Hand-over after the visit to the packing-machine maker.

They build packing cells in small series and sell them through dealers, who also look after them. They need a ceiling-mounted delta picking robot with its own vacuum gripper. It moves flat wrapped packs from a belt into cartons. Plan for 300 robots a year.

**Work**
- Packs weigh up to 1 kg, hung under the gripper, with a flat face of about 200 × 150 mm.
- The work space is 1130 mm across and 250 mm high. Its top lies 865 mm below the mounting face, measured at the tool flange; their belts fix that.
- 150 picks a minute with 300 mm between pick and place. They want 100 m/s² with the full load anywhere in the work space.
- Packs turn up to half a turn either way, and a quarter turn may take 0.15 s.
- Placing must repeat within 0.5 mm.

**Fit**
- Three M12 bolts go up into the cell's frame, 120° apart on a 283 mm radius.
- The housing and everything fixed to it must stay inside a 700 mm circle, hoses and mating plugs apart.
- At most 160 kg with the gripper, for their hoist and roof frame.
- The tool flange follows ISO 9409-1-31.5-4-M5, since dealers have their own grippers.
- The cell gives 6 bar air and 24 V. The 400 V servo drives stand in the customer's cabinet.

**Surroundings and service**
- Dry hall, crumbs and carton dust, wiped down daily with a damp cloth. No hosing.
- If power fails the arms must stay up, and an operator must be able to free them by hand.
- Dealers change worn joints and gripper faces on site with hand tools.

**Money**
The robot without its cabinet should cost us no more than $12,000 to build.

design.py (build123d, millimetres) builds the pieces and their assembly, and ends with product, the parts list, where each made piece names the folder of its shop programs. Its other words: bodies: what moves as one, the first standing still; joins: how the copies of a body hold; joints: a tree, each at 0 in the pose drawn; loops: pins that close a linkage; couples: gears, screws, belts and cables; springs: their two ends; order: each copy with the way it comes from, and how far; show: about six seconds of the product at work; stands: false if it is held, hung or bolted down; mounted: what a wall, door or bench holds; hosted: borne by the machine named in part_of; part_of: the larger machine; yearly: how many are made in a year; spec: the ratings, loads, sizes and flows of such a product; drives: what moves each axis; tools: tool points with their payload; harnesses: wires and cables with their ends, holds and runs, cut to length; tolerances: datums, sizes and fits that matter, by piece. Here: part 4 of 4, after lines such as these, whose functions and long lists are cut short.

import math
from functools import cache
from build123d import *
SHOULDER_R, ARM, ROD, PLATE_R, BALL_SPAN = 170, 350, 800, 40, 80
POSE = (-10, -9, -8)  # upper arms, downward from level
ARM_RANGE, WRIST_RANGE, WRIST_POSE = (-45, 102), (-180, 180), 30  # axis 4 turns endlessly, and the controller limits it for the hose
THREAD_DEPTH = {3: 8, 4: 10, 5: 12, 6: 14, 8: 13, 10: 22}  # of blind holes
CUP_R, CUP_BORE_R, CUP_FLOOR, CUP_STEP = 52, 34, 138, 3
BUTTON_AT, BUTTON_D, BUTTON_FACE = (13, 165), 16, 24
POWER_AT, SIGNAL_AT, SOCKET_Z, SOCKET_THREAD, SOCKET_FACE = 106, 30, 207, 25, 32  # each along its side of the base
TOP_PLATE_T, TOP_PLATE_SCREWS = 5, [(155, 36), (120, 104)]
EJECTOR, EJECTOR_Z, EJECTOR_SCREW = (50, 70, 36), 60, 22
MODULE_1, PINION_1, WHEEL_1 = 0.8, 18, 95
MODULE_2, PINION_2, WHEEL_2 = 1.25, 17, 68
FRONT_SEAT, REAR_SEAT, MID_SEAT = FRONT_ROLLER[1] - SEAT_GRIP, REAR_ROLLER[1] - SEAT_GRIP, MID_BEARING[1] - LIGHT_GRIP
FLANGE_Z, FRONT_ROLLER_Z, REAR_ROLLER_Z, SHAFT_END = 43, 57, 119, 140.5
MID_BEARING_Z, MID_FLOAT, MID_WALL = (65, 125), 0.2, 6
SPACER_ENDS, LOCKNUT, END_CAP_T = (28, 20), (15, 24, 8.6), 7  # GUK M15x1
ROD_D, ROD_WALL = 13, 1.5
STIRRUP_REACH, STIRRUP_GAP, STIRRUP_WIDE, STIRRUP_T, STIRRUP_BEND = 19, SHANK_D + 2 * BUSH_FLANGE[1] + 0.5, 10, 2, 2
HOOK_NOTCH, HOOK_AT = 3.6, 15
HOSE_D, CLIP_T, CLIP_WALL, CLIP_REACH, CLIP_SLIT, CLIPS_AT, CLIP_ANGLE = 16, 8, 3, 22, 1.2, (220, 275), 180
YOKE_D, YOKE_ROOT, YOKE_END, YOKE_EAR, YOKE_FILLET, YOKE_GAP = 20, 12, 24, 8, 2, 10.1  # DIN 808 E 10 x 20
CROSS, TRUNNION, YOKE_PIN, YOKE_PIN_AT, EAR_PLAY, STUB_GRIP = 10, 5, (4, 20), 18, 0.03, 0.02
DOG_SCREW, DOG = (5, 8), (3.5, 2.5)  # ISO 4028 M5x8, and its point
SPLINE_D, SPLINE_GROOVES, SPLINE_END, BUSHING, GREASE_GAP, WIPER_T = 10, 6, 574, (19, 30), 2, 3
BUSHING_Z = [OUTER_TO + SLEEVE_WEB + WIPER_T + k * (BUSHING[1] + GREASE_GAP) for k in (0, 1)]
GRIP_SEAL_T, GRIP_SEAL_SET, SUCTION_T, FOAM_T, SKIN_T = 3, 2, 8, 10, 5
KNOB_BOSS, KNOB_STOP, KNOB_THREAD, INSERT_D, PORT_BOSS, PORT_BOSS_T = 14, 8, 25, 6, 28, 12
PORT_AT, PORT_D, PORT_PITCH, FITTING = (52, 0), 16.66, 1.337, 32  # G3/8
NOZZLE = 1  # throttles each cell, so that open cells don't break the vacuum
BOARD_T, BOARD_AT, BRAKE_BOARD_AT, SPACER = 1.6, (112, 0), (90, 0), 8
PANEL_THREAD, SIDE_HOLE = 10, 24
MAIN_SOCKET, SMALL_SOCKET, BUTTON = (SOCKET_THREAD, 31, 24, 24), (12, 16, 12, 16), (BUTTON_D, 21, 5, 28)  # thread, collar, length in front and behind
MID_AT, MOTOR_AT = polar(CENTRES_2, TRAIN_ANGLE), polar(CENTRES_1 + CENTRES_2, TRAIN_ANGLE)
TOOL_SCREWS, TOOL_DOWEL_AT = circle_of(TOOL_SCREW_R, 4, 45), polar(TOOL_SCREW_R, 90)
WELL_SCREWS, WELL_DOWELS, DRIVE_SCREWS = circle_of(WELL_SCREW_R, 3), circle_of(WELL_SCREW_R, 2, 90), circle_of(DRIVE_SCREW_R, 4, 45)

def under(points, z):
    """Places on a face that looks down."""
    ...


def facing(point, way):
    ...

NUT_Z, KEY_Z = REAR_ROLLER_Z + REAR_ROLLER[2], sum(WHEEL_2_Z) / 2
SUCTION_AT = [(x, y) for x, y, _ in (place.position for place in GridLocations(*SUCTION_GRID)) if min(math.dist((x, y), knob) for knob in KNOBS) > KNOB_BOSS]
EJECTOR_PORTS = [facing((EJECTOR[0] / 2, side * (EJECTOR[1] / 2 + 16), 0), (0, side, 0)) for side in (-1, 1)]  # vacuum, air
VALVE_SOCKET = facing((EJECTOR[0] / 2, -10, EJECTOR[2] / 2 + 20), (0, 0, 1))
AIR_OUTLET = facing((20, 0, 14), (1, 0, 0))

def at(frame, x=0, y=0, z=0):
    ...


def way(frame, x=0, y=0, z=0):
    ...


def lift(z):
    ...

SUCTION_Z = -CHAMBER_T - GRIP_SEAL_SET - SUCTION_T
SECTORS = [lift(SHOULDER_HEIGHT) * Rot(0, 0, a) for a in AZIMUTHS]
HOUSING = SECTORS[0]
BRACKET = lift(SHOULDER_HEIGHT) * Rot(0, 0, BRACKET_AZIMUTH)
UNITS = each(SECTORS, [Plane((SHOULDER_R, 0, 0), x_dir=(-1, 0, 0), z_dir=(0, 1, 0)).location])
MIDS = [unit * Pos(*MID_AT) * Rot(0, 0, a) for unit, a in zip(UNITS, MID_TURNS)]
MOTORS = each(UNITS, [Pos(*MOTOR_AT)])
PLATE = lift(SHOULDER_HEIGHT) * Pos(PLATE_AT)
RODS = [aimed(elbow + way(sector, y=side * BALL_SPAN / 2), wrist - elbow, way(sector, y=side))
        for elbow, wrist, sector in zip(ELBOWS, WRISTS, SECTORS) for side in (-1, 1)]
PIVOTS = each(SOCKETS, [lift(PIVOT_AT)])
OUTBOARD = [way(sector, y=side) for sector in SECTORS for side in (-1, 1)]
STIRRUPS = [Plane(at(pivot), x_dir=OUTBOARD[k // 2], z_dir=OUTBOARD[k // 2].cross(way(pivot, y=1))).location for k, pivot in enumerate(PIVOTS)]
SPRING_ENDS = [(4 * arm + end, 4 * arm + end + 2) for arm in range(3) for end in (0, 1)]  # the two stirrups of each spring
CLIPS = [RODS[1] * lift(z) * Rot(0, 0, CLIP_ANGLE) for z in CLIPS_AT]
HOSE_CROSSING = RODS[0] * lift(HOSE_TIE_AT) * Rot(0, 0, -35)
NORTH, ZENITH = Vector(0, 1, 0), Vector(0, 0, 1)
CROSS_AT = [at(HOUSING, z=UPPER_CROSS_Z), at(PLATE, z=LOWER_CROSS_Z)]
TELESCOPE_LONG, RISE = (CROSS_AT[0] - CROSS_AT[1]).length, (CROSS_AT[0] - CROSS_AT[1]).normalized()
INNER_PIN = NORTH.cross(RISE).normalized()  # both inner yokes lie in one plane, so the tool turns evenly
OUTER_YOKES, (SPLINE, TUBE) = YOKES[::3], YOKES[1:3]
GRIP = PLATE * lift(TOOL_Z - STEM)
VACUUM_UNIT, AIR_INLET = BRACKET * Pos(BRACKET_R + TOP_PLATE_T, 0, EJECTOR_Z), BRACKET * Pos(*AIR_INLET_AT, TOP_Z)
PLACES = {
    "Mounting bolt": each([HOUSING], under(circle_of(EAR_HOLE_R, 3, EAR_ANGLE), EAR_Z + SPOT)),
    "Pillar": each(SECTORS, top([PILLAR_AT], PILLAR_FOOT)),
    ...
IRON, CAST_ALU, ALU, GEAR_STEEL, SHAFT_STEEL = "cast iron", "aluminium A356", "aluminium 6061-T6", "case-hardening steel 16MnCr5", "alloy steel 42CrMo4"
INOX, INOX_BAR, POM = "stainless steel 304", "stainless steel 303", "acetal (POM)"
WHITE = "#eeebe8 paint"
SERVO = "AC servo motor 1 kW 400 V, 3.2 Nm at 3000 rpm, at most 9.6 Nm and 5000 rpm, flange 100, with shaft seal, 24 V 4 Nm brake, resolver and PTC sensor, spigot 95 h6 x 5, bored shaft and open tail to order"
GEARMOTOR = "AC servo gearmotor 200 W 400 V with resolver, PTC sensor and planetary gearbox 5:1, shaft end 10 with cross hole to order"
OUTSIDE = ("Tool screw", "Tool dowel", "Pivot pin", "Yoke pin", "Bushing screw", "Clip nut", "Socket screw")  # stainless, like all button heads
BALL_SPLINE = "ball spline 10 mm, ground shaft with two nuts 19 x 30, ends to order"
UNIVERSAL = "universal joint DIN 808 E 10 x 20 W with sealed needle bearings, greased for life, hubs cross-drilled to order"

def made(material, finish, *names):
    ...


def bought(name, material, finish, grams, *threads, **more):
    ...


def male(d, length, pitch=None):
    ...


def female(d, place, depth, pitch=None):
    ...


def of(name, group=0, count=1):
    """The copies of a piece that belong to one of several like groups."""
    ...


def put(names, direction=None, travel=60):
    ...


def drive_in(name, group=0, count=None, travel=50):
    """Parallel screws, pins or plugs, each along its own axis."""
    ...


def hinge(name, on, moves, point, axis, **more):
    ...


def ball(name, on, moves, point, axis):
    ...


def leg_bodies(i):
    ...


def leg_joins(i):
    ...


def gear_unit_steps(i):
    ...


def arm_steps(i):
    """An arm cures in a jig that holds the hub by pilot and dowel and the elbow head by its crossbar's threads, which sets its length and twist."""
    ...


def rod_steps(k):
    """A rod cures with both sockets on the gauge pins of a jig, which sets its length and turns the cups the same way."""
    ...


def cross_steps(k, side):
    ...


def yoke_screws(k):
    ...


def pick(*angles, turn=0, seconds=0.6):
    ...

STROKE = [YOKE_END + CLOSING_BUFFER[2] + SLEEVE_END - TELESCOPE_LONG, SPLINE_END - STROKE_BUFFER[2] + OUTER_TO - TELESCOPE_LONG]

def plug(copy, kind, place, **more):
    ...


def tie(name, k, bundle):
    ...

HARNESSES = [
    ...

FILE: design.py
    {"name": "Air and valves",
     "ends": {"socket": plug("Valve socket-1", "M8 5", PLACES["Valve socket"][0] * lift(SMALL_SOCKET[2])), "valves": plug("Vacuum unit-1", "M8 5", VACUUM_UNIT * VALVE_SOCKET),
              "air": plug("Air inlet-1", "fitting", AIR_INLET * AIR_OUTLET), "ejector": plug("Vacuum unit-1", "fitting", VACUUM_UNIT * EJECTOR_PORTS[1])},
     "holds": {"top": tie("Tie mount", 2, 13), "side": tie("Tie mount", 3, 13)},
     "runs": [["socket", 215, at(BRACKET, 85, -70, 365), at(BRACKET, 160, -12, 325), "top"], ["air", 71, "top", 175, at(BRACKET, 265, 0, 292), "side", 67, "valves"],
              ["side", 220, at(BRACKET, 285, 60, 140), at(BRACKET, 285, 100, 95), "ejector"]],
     "cables": [{"kind": "sensor cable M8 5-pole", "d": 4.5, "from": "socket", "to": "valves", "amps": 0.2}, {"kind": "PU hose 8x6 clear", "d": 8, "from": "air", "to": "ejector"}]},
    {"name": "Vacuum hose",
     "ends": {"ejector": plug("Vacuum unit-1", "fitting", VACUUM_UNIT * EJECTOR_PORTS[0]), "gripper": plug("Hose fitting-1", "fitting", GRIP * Pos(*PORT_AT, FITTING))},
     "holds": {**{f"clip {k + 1}": {"by": f"Hose clip-{2 * k + 1}", "at": at(clip, CLIP_REACH, 0, CLIP_T / 2), "along": way(clip, z=1)} for k, clip in enumerate(CLIPS)},
               "crossing": {"tie": "Rod-1", "at": at(HOSE_CROSSING, (ROD_D + HOSE_D) / 2 + 0.3), "along": way(HOSE_CROSSING, 0, -1, 0.2).normalized()}},
     "runs": [["ejector", 730, at(PLATE, 410, 130, 700), "clip 1", 55, "clip 2", 690, at(PLATE, 125, -130, 350), at(PLATE, -80, -130, 235), at(PLATE, -65, -130, 130),
               "crossing", 330, at(PLATE, 115, -70, -25), "gripper"]],
     "cables": [{"kind": "PU hose 16x12 light brown", "d": HOSE_D, "from": "ejector", "to": "gripper"}]},
]

product = {
    "name": "Ceiling-mounted delta picking robot",
    "yearly": 300,
    "stands": False, "mounted": ["Base-1", *of("Mounting bolt", 0, 3)], "part_of": "picking cell",
    "pieces": {
        **made(IRON, WHITE, "Base"),
        **made(CAST_ALU, WHITE, "Lower cover", "Top cover"),
        **made("rubber EPDM", "black rubber", "Seam band", "Top gasket"),
        **made(INOX, "stainless steel", "Top plate", "Duct leg", "Duct flange", "Clamp ring", "Spring"),
        **made(INOX, "blackened steel", "Stirrup"),
        **made("aluminium 5052-H32", "#35302f paint", "Rating plate"),
        **made("ductile iron", "grey paint", "Gear case"),  # it takes the blows of the end stops
        **made(IRON, "grey paint", "Gear cover"),
        **made("card", "card", "Gear gasket"),  # oil-proof fibre sheet
        **made(GEAR_STEEL, "steel", "Motor pinion", "Intermediate shaft", "Intermediate wheel", "Output wheel"),
        **made(SHAFT_STEEL, "steel", "Output shaft", "Preload spacer"),
        **made("TPU", "#c8962c plastic", "Arm stop"),  # oil-proof polyurethane of 60 Shore D
        **made(CAST_ALU, "aluminium", "Hub"),
        **made(CAST_ALU, "#55585a paint", "Elbow head", "Moving plate"),
        **made(ALU, "aluminium", "Pillar"),
        **made("aluminium 7075-T6", "aluminium", "Socket", "Stem"),  # the thin rim of the socket's cup takes the rod's pull, and the stem's neck the gripper's reversing moment
        **made(ALU, "aluminium", "Inner spacer", "Outer spacer", "Sleeve", "Outer tube", "Chamber"),
        **made(INOX_BAR, "stainless steel", "Ball stud", "Spindle", "Tube plug"),
        **made(POM, "black plastic", "Hub cap", "Hose clip"),
        **made("ABS", "black plastic", "Suction plate"),
        **made(POM, "white plastic", "Bearing ring", "Guide disc"),
        **made("foam", "#e8735c plastic", "Foam pad"),
        **made("foam", "black rubber", "Foam skin", "Chamber seal"),
        **made("FR4", "green plastic", "Measurement board", "Brake board"),
        **{name: {"bought": size, **({"finish": "stainless steel"} if "7380" in size or name in OUTSIDE else {})} for size, names in {
            "ISO4762 M3x6": ["Board screw"], "ISO4762 M3x10": ["Socket screw"], "ISO4762 M4x10": ["Battery screw"], "ISO4762 M5x10": ["Earth screw", "Tool screw"], "ISO4762 M5x20": ["Cover screw"],
            "ISO4762 M5x30": ["Drive screw"], "ISO4762 M6x50": ["Hub screw"], "ISO4762 M8x20": ["Motor screw"], "ISO4762 M10x45": ["Case bolt"],
            "ISO7380 M3x25": ["Clip screw"], "ISO7380 M4x12": ["Stem screw"], "ISO7380 M5x12": ["Plate screw", "Bracket screw"], "ISO7380 M5x16": ["Disc screw"], "ISO7380 M5x20": ["Duct screw"],
            "ISO7380 M6x16": ["Well screw"], "ISO7380 M6x20": ["Pillar screw"], "ISO7380 M6x25": ["Top screw"], "ISO4026 M3x5": ["Bushing screw"], "ROD M6x20": ["Pillar stud"],
            "ISO10511 M3": ["Clip nut"], "INSERT M5x8": ["Knob insert"],
            "ISO2338 4x22": ["Pivot pin"], "ISO2338 4x20": ["Yoke pin"], "ISO2338 5x10": ["Tool dowel"], "ISO2338 6x12": ["Hub dowel", "Well dowel"], "ISO2338 6x16": ["Cover dowel"], "ISO2338 8x24": ["Case dowel"],
            "ORING 20x2": ["Socket O-ring"], "ORING 95x1.5": ["Motor O-ring"], "ORING 54x3": ["Duct O-ring"],
            "BEARING 6002": ["Spindle bearing inner", "Spindle bearing outer"]}.items() for name in names},
        "Mounting bolt": {"bought": "ISO4017 M12x80", "hosted": True},
        "Arm motor": bought(SERVO, "steel", "black paint", 3900),
        "Arm rotor": bought(SERVO, "steel", "steel", 1100),
        "Arm brake": bought(SERVO, "steel", "blackened steel", 700),
        "Arm resolver": bought(SERVO, "aluminium", "black paint", 150),
        "Wrist drive": bought(GEARMOTOR, "steel", "black paint", 1800, *[female(5, place, 11) for place in under(DRIVE_SCREWS, CUP_FLOOR)]),
        "Wrist drive shaft": bought(GEARMOTOR, "steel", "steel", 120),
        "Front bearing cone": bought("tapered roller bearing 32005 X P5, 25 x 47 x 15", "steel", "steel", 75),
        "Front bearing cup": bought("tapered roller bearing 32005 X P5, 25 x 47 x 15", "steel", "steel", 40),
        "Rear bearing cone": bought("tapered roller bearing 30202 P5, 15 x 35 x 11.75", "steel", "steel", 34),
        "Rear bearing cup": bought("tapered roller bearing 30202 P5, 15 x 35 x 11.75", "steel", "steel", 20),
        "Gear bearing inner": bought("deep groove ball bearing 6301 P5, 12 x 37 x 12", "steel", "steel", 20),
        "Gear bearing outer": bought("deep groove ball bearing 6301 P5, 12 x 37 x 12", "steel", "steel", 40),
        "Lip seal": bought("radial shaft seal DIN 3760 A 42 x 55 x 7 FKM", "rubber FKM", "black rubber", 14),
        "Hub seal": bought("springless sealing ring 50 x 58 x 4 NBR", "rubber NBR", "black rubber", 5),
        "Sealing washer": bought("bonded seal M4, 4.5 x 7 x 1", "steel", "stainless steel", 0.2),
        "Friction shim": bought("diamond-coated friction shim 16.2 x 41 x 0.15, eight holes on 30", "steel", "steel", 1),
        "Pivot bush": bought("dry-running polymer flange bush 4 x 5.5 x 3, with solid lubricant", POM, "black plastic", 0.1),
        "Duct bend": bought("butt-weld return bend for tube 60.3 x 1.6, 180 degrees, radius 65", INOX, "stainless steel", 476),
        "Outer yoke": bought(UNIVERSAL, "hardened steel", "stainless steel", 29, *[female(5, facing((0, side * YOKE_D / 2, YOKE_PIN_AT), (0, side, 0)), (YOKE_D - SPLINE_D) / 2) for side in (-1, 1)]),
        "Inner yoke": bought(UNIVERSAL, "hardened steel", "stainless steel", 29),
        "Cross block": bought(UNIVERSAL, "hardened steel", "stainless steel", 10),
        "Yoke screw": bought("dog-point set screw M5 x 8 to ISO 4028, with locking patch", "steel", "stainless steel", 1, male(5, DOG_SCREW[1] - DOG[1])),
        "Sealing cap": bought("sealing end cap 35 x 7 NBR", "rubber NBR", "black rubber", 9),
        "Tail cap": bought("sealing end cap 20 x 4 NBR", "rubber NBR", "black rubber", 2),
        "Key": bought("parallel key DIN 6885 A 6 x 6 x 20", "steel", "steel", 5),
        "Locknut": bought("self-locking shaft nut GUK M15x1", "steel", "steel", 16, female(LOCKNUT[0], lift(LOCKNUT[2]), LOCKNUT[2], 1)),
        "Oil plug": bought("screw plug DIN 908 M10x1 with seal", "steel", "zinc steel", 7, male(10, 7, 1)),
        "Breather plug": bought("breather plug M10x1 with valve and seal", "brass", "brass", 16, male(10, 7, 1)),
        "Stroke buffer": bought("polyurethane buffer 10 x 17 x 25, 95 Shore A", "TPU", "#c8962c plastic", 4.5),
        "Closing buffer": bought("polyurethane buffer 10 x 24 x 6, 95 Shore A", "TPU", "black plastic", 2.7),
        "Disc washer": bought("thick washer DIN 7349 5.3 x 15 x 2", "steel", "stainless steel", 2.4),
        "Arm tube": bought("roll-wrapped carbon fibre tube 40 x 36 with an insulating inner ply, cut to length", "carbon fibre", "#17171a plastic", 108),
        "Rod": bought("pull-wound high-modulus carbon fibre tube 13 x 10, 230 GPa, with an insulating inner ply and a bright metallised skin, cut to length", "carbon fibre", "aluminium", 66),
        "Spline shaft": bought(BALL_SPLINE, "hardened steel", "steel", 308, female(5, lift(SPLINE_END), THREAD_DEPTH[5])),
        "Ball bushing": bought(BALL_SPLINE, "hardened steel", "steel", 32),
        "End seal": bought("wiper seal 10 x 19 x 3 NBR", "rubber NBR", "black rubber", 1),
        "Grease nipple": bought("grease nipple M3", "steel", "stainless steel", 0.5, male(3, 3)),
        "Bore circlip": bought("circlip DIN 472 32 x 1.2", "spring steel", "blackened steel", 2, flexible=True),
        "Shaft circlip": bought("circlip DIN 471 15 x 1", "spring steel", "blackened steel", 0.7, flexible=True),
        "Lifting eye": bought("lifting eye bolt M10 x 35", "steel", "zinc steel", 110, male(10, 35)),
        "Drain plug": bought("domed blanking plug 10", "TPE", "white plastic", 1),
        "Service plug": bought("flat blanking plug 18", "TPE", "white plastic", 2),
        "Star knob": bought("star knob 26 with stud M5x25", "PA6", "black plastic", 9, male(5, KNOB_THREAD)),
        "Hose fitting": bought("rotary push-in fitting G3/8 with ball bearing and sealing ring, for hose 16", "aluminium", "aluminium", 40, male(PORT_D, 7, PORT_PITCH)),
        "Air inlet": bought("push-in elbow for hose 8 with M5 mounting stud", "brass", "chrome", 25, male(5, TOP_PLATE_T)),
        "Vacuum unit": bought("vacuum ejector 6 bar with 24 V 2 W suction and blow-off valves, vacuum switch and filter", "aluminium", "aluminium", 520,
                              *[female(5, facing((0, y, 0), (-1, 0, 0)), 10) for y in (-EJECTOR_SCREW, EJECTOR_SCREW)]),
        "Power socket": bought("sealed flange socket MIL-DTL-5015 28-21, 37 crimp contacts, 500 V 13 A", "aluminium", "aluminium", 110),
        "Signal socket": bought("panel socket M23 7-pole with crimp contacts, thread M25x1.5", "brass", "chrome", 75, male(SOCKET_THREAD, PANEL_THREAD, 1.5)),
        "Valve socket": bought("panel feed-through M8 5-pole with a socket at each end, thread M12x1", "brass", "chrome", 12, male(12, PANEL_THREAD, 1)),
        "Brake button": bought("push button switch M16x1, 24 V 5 A, IP67, with leads", "aluminium", "black plastic", 18, male(BUTTON_D, PANEL_THREAD, 1)),
        "Battery": bought("lithium battery pack 7.2 V 2.6 Ah with protection, feet and lead", "ABS", "#2a4f9a plastic", 55),
        "Board spacer": bought("hexagon spacer M3x8 male-female", "brass", "brass", 2, male(3, 6), female(3, lift(SPACER), 6)),
        "Tie post": bought("cable tie standoff with M4 stud", "PA6", "white plastic", 4, male(4, 7)),
        "Tie mount": bought("cable tie mount with M4 stud", "PA6", "white plastic", 2, male(4, 7)),
    },

    "bodies": {
        "base": ["Base-1"],
        **{name: members for i in range(3) for name, members in leg_bodies(i).items()},
        "plate": ["Moving plate-1", "Outer spacer-1", "Bore circlip-1", *of("Spindle bearing outer", 0, 2), *of("Ball stud", 1, 6)],
        "drive yoke": ["Wrist drive shaft-1", "Outer yoke-1", *of("Yoke screw", 0, 2)],
        "upper cross": ["Cross block-1"],
        "spline shaft": ["Spline shaft-1", "Inner yoke-1", "Yoke pin-1", "Guide disc-1", "Disc washer-1", "Disc screw-1", "Stroke buffer-1", "Closing buffer-1"],
        "outer tube": ["Outer tube-1", "Sleeve-1", "Tube plug-1", "Inner yoke-2", "Yoke pin-2", "Grease nipple-1", *of("Ball bushing", 0, 2), *of("End seal", 0, 2), *of("Bushing screw", 0, 2)],
        "lower cross": ["Cross block-2"],
        "tool": ["Spindle-1", "Outer yoke-2", *of("Yoke screw", 1, 2), "Inner spacer-1", "Shaft circlip-1", *of("Spindle bearing inner", 0, 2), "Stem-1", *of("Tool screw", 0, 4), "Tool dowel-1", "Chamber-1",
                 *of("Stem screw", 0, 4), *of("Sealing washer", 0, 4), "Chamber seal-1", "Suction plate-1", *of("Knob insert", 0, 4), "Foam pad-1", "Foam skin-1", *of("Star knob", 0, 4), "Hose fitting-1"],
    },
    "joins": [
        *[join for i in range(3) for join in leg_joins(i)],
        *[[f"Socket-{s + 1}", f"Rod-{s // 2 + 1}", "glue"] for s in range(12)],
        *[[f"{name}-{s + 1}", f"Socket-{s + 1}", "press"] for s in range(12) for name in ("Bearing ring", "Pivot pin")],
        *[[bush, f"Stirrup-{s + 1}", "press"] for s in range(12) for bush in of("Pivot bush", s, 2)],
        *[[f"Spindle bearing {ring}-{k}", host, "press"] for ring, host in (("inner", "Spindle-1"), ("outer", "Moving plate-1")) for k in (1, 2)],
        *[[f"Yoke pin-{k}", f"Inner yoke-{k}", "press"] for k in (1, 2)],
        *[[on, "Spline shaft-1", "press"] for on in ("Inner yoke-1", "Stroke buffer-1", "Closing buffer-1")], ["Tube plug-1", "Inner yoke-2", "press"],
        *[[inside, "Sleeve-1", "press"] for inside in of("End seal", 0, 2) + of("Ball bushing", 0, 2)],
        ["Outer tube-1", "Sleeve-1", "glue"], ["Outer tube-1", "Tube plug-1", "glue"],
        ["Tool dowel-1", "Spindle-1", "press"], *[[dowel, "Base-1", "press"] for dowel in of("Well dowel", 0, 2)],
        *[[insert, "Suction plate-1", "press"] for insert in of("Knob insert", 0, 4)],  # knurled, and melted in
        ["Foam pad-1", "Suction plate-1", "glue"], ["Foam skin-1", "Foam pad-1", "glue"], ["Chamber seal-1", "Suction plate-1", "glue"], ["Rating plate-1", "Base-1", "glue"],
        ["Duct leg-1", "Duct flange-1", "weld"], ["Duct leg-2", "Top plate-1", "weld"], ["Duct flange-1", "Top plate-1", "weld"],  # TIG fillets, tight all round
        *[["Duct bend-1", leg, "weld"] for leg in of("Duct leg", 0, 2)],  # TIG butt seams
    ],
    "joints": [
        # An arm needs its range at the rim of the work space, 1130 across and 250 high, where the others are far from the ends of theirs. The controller keeps to that space:
        # just above and below it the telescope meets its buffers, and beside it the cover
        *[hinge(f"axis {i + 1}", "base", f"arm {i + 1}", at(UNITS[i], z=FRONT_ROLLER_Z), way(UNITS[i], z=1), range=[limit - POSE[i] for limit in ARM_RANGE]) for i in range(3)],
        hinge("axis 4", "base", "drive yoke", at(HOUSING, z=CUP_FLOOR), ZENITH, range=[limit - WRIST_POSE for limit in WRIST_RANGE]),
        *[hinge(f"intermediate {i + 1}", "base", f"intermediate {i + 1}", at(MIDS[i], z=KEY_Z), way(UNITS[i], z=1)) for i in range(3)],
        *[hinge(f"rotor {i + 1}", "base", f"rotor {i + 1}", at(MOTORS[i]), way(UNITS[i], z=1)) for i in range(3)],
        # The joints below only follow the drives. Balls and stirrups swing over 50 degrees sideways and the crosses over 41; what the work space asks is 45 and 41.
        *[ball(f"elbow {k + 1}", f"arm {k // 2 + 1}", f"rod {k + 1}", at(RODS[k]), OUTBOARD[k]) for k in range(6)],
        ball("plate ball", "rod 1", "plate", at(RODS[0], z=ROD), OUTBOARD[0]),
        *[hinge(f"stirrup {k + 1}", f"rod {a // 2 + 1}", f"spring unit {k + 1}", at(PIVOTS[a]), way(PIVOTS[a], y=1)) for k, (a, _) in enumerate(SPRING_ENDS)],
        hinge("upper cross", "drive yoke", "upper cross", CROSS_AT[0], NORTH),
        hinge("upper yoke", "upper cross", "spline shaft", CROSS_AT[0], INNER_PIN),
        {"name": "telescope", "type": "slide", "on": "spline shaft", "moves": "outer tube", "at": at(TUBE, z=BUSHING_Z[1]), "axis": -RISE, "range": STROKE},
        hinge("lower cross", "outer tube", "lower cross", CROSS_AT[1], INNER_PIN),
        hinge("spindle", "plate", "tool", at(PLATE), ZENITH),
    ],
    "loops": [
        *[{"type": "ball", "between": [f"rod {k + 1}", "plate"], "at": at(RODS[k], z=ROD), "axis": OUTBOARD[k]} for k in range(1, 6)],
        *[{"between": [f"spring unit {k + 1}", f"rod {b // 2 + 1}"], "at": at(PIVOTS[b], y=leg * (STIRRUP_GAP + STIRRUP_T) / 2), "axis": way(PIVOTS[b], y=1)}
          for k, (_, b) in enumerate(SPRING_ENDS) for leg in (-1, 1)],
        *[{"between": ["lower cross", "tool"], "at": CROSS_AT[1] + NORTH * (ear * (YOKE_D + YOKE_GAP) / 4), "axis": NORTH} for ear in (-1, 1)],
    ],
    "springs": [{"copy": f"Spring-{k + 1}", **{end: [f"spring unit {k + 1}", at(STIRRUPS[s], -HOOK_AT)] for end, s in zip(("from", "to"), ends)}} for k, ends in enumerate(SPRING_ENDS)],
    "couples": [
        *[{"follows": f"intermediate {n}", "drive": f"axis {n}", "ratio": -WHEEL_2 / PINION_2, "between": [f"Intermediate shaft-{n}", f"Output wheel-{n}"]} for n in (1, 2, 3)],
        *[{"follows": f"rotor {n}", "drive": f"intermediate {n}", "ratio": -WHEEL_1 / PINION_1, "between": [f"Motor pinion-{n}", f"Intermediate wheel-{n}"]} for n in (1, 2, 3)],
    ],
    "drives": [
        *[{"joint": f"axis {n}", "by": [f"Arm motor-{n}", f"Arm rotor-{n}"], "rated": 63, "peak": 188, "speed": 1400, "brake": True} for n in (1, 2, 3)],  # 3.2 and 9.6 Nm through 21.1 to 1 at 93%
        {"joint": "axis 4", "by": ["Wrist drive-1", "Wrist drive shaft-1"], "rated": 2.9, "peak": 8, "speed": 3600},
    ],
    # With 1 kg under the gripper, 100 m/s2 in the worst level direction takes 131 to 165 Nm an arm on the centre line and 164 to 194 at 300 from it, from the top of the work space to its floor.
    # Further out the controller holds the drives to their peak, which leaves 90 m/s2 or more at 400, and 71 to 95 at the rim. With 1 kg in all, gripper included, only the lowest rim is held, to 88.
    # At 150 picks a minute the drives lose about 100 W, which the castings shed with a rise of 11 K
    "tools": [{"on": "Suction plate-1", "at": at(GRIP, z=SUCTION_Z - FOAM_T - SKIN_T), "payload_kg": 1}],
    "harnesses": HARNESSES,
    "tolerances": {name: {"features": [{"at": [*centre, z + 5], "d": d, "size": "H6", "position": 0.02} for centre, z, d in seats]} for name, seats in {
        "Gear case": [((0, 0), FRONT_ROLLER_Z, FRONT_SEAT), (MID_AT, MID_BEARING_Z[0], MID_SEAT)],
        "Gear cover": [((0, 0), REAR_ROLLER_Z, REAR_SEAT), (MID_AT, MID_BEARING_Z[1], MID_SEAT)]}.items()},
    # Ball studs, set screws and every screw on a moving link or gear unit go in with thread locker
    "order": [
        put(["Base-1"]),
        *[step for i in range(3) for step in gear_unit_steps(i)],
        put(["Wrist drive-1", "Wrist drive shaft-1"], ZENITH, 160), drive_in("Drive screw"),
        {"group": "telescope", "steps": [
            put(["Sleeve-1"]), put(["End seal-1"], RISE, 90), put(["Spline shaft-1", *of("Ball bushing", 0, 2)], RISE, 540), drive_in("Bushing screw", travel=20), drive_in("Grease nipple", travel=20),
            put(["End seal-2"], RISE, 90), put(["Closing buffer-1"], RISE, 30), put(["Stroke buffer-1"], -RISE, 30), put(["Guide disc-1"], -RISE, 20), put(["Disc washer-1"], -RISE, 20), drive_in("Disc screw"),
            put(["Outer tube-1"], -RISE, 480), put(["Tube plug-1"], -RISE, 30), *cross_steps(0, 1), *cross_steps(1, -1)]},
        put(["@telescope"], -ZENITH, 220), *yoke_screws(0),
        drive_in("Board spacer"), put(["Measurement board-1", "Brake board-1", "Battery-1"], ZENITH, 100), drive_in("Board screw"), drive_in("Battery screw"), drive_in("Tie post"), drive_in("Tie mount", 0, 2),
        drive_in("Power socket"), drive_in("Socket screw"), drive_in("Signal socket"), drive_in("Brake button"), drive_in("Earth screw", 0, 2), drive_in("Rating plate", travel=20),
        put(of("Pillar stud", 0, 3), -ZENITH), put(of("Pillar", 0, 3), -ZENITH, 240), drive_in("Well dowel"),
        put(["Seam band-1"], -ZENITH, 800), put(["Lower cover-1"], -ZENITH, 800), drive_in("Pillar screw"), drive_in("Well screw"), drive_in("Drain plug", travel=20), drive_in("Service plug", travel=20),
        put(["Top gasket-1"], ZENITH, 100), {"group": "top cover", "steps": [put(["Top cover-1"]), drive_in("Earth screw", 2, 1)]}, put(["@top cover"], ZENITH, 100),
        drive_in("Top screw"), drive_in("Lifting eye"), put([*of("Duct O-ring", 0, 2), "Socket O-ring-1"], ZENITH),
        {"group": "top plate", "steps": [put(["Top plate-1"]), put(["Duct flange-1"], ZENITH), put(of("Duct leg", 0, 2), ZENITH), put(["Duct bend-1"], ZENITH), drive_in("Valve socket"), put(["Air inlet-1"], ZENITH),
                                         put(["Vacuum unit-1"], way(BRACKET, 1)), drive_in("Bracket screw"), drive_in("Tie mount", 2, 1), drive_in("Tie mount", 3, 1)]},
        put(["@top plate"], ZENITH, 360), drive_in("Plate screw", travel=20), drive_in("Duct screw", travel=25), drive_in("Mounting bolt", travel=100),
        *[step for i in range(3) for step in arm_steps(i)],
        {"group": "moving plate", "steps": [
            put(["Moving plate-1"]), *[drive_in("Ball stud", k, 1, 14) for k in range(6, 12)],
            put(["Spindle bearing inner-2", "Spindle bearing outer-2"], -ZENITH), put(["Inner spacer-1", "Outer spacer-1"], -ZENITH), put(["Spindle bearing inner-1", "Spindle bearing outer-1"], -ZENITH),
            put(["Bore circlip-1"], -ZENITH), put(["Spindle-1"], -ZENITH, 70), put(["Shaft circlip-1"], ZENITH), put(["Tool dowel-1"], -ZENITH)]},
        put(["@moving plate"], -ZENITH), *yoke_screws(1),
        *[step for k in range(6) for step in rod_steps(k)],
        *[put(of("Spring", k), way(SECTORS[k // 2], 0.8, 0, -0.6), 30) for k in range(6)],  # each is stretched 10 mm and hooked in with pliers
        *[put(of("Hose clip", k), way(CLIPS[0], y=(-1)**k), 20) for k in range(2 * len(CLIPS))], drive_in("Clip screw", travel=30), drive_in("Clip nut", travel=15),
        put(["Stem-1"], -ZENITH), *[{"put": of("Tool screw", k), "path": [-ZENITH * 20, Vector(*centre) * 3]} for k, centre in enumerate(TOOL_SCREWS)],
        put(["Chamber-1"], -ZENITH), put(of("Sealing washer", 0, 4), -ZENITH), drive_in("Stem screw"), put(["Hose fitting-1"], ZENITH, 30),
        {"group": "suction pad", "steps": [put(["Suction plate-1"]), drive_in("Knob insert"), put(["Chamber seal-1"], ZENITH), put(["Foam pad-1"], -ZENITH), put(["Foam skin-1"], -ZENITH)]},
        put(["@suction pad"], -ZENITH), drive_in("Star knob", travel=40),
    ],
    "show": [pick(-12, 22, 42), pick(12, 38, 56, seconds=0.4), pick(-12, 22, 42, seconds=0.4), pick(50, 30, -10, turn=90, seconds=0.9), pick(68, 50, 20, turn=90, seconds=0.4),
             pick(50, 30, -10, turn=90, seconds=0.4), pick(8, 50, 8, turn=-90, seconds=0.8), pick(30, 68, 30, turn=-90, seconds=0.4), pick(8, 50, 8, turn=-90, seconds=0.4),
             pick(35, -12, 35, seconds=0.8), pick(*POSE)],
    "spec": {"grams": 141000,
             "mates": [["Spindle-1", "PCD 31.5"]],
             "flows": [{"of": "air", "bar": -0.6, "in": at(GRIP, *SUCTION_AT[0], SUCTION_Z - FOAM_T), "out": at(GRIP, *PORT_AT, FITTING - 2), "bore": 0.9 * NOZZLE}],
             "loads": [{"on": "Suction plate-1", "newtons": 192, "way": -ZENITH}, {"on": "Suction plate-1", "newtons": 175, "way": NORTH}]},  # the gripper and 1 kg at 100 m/s2, lifting and level
}
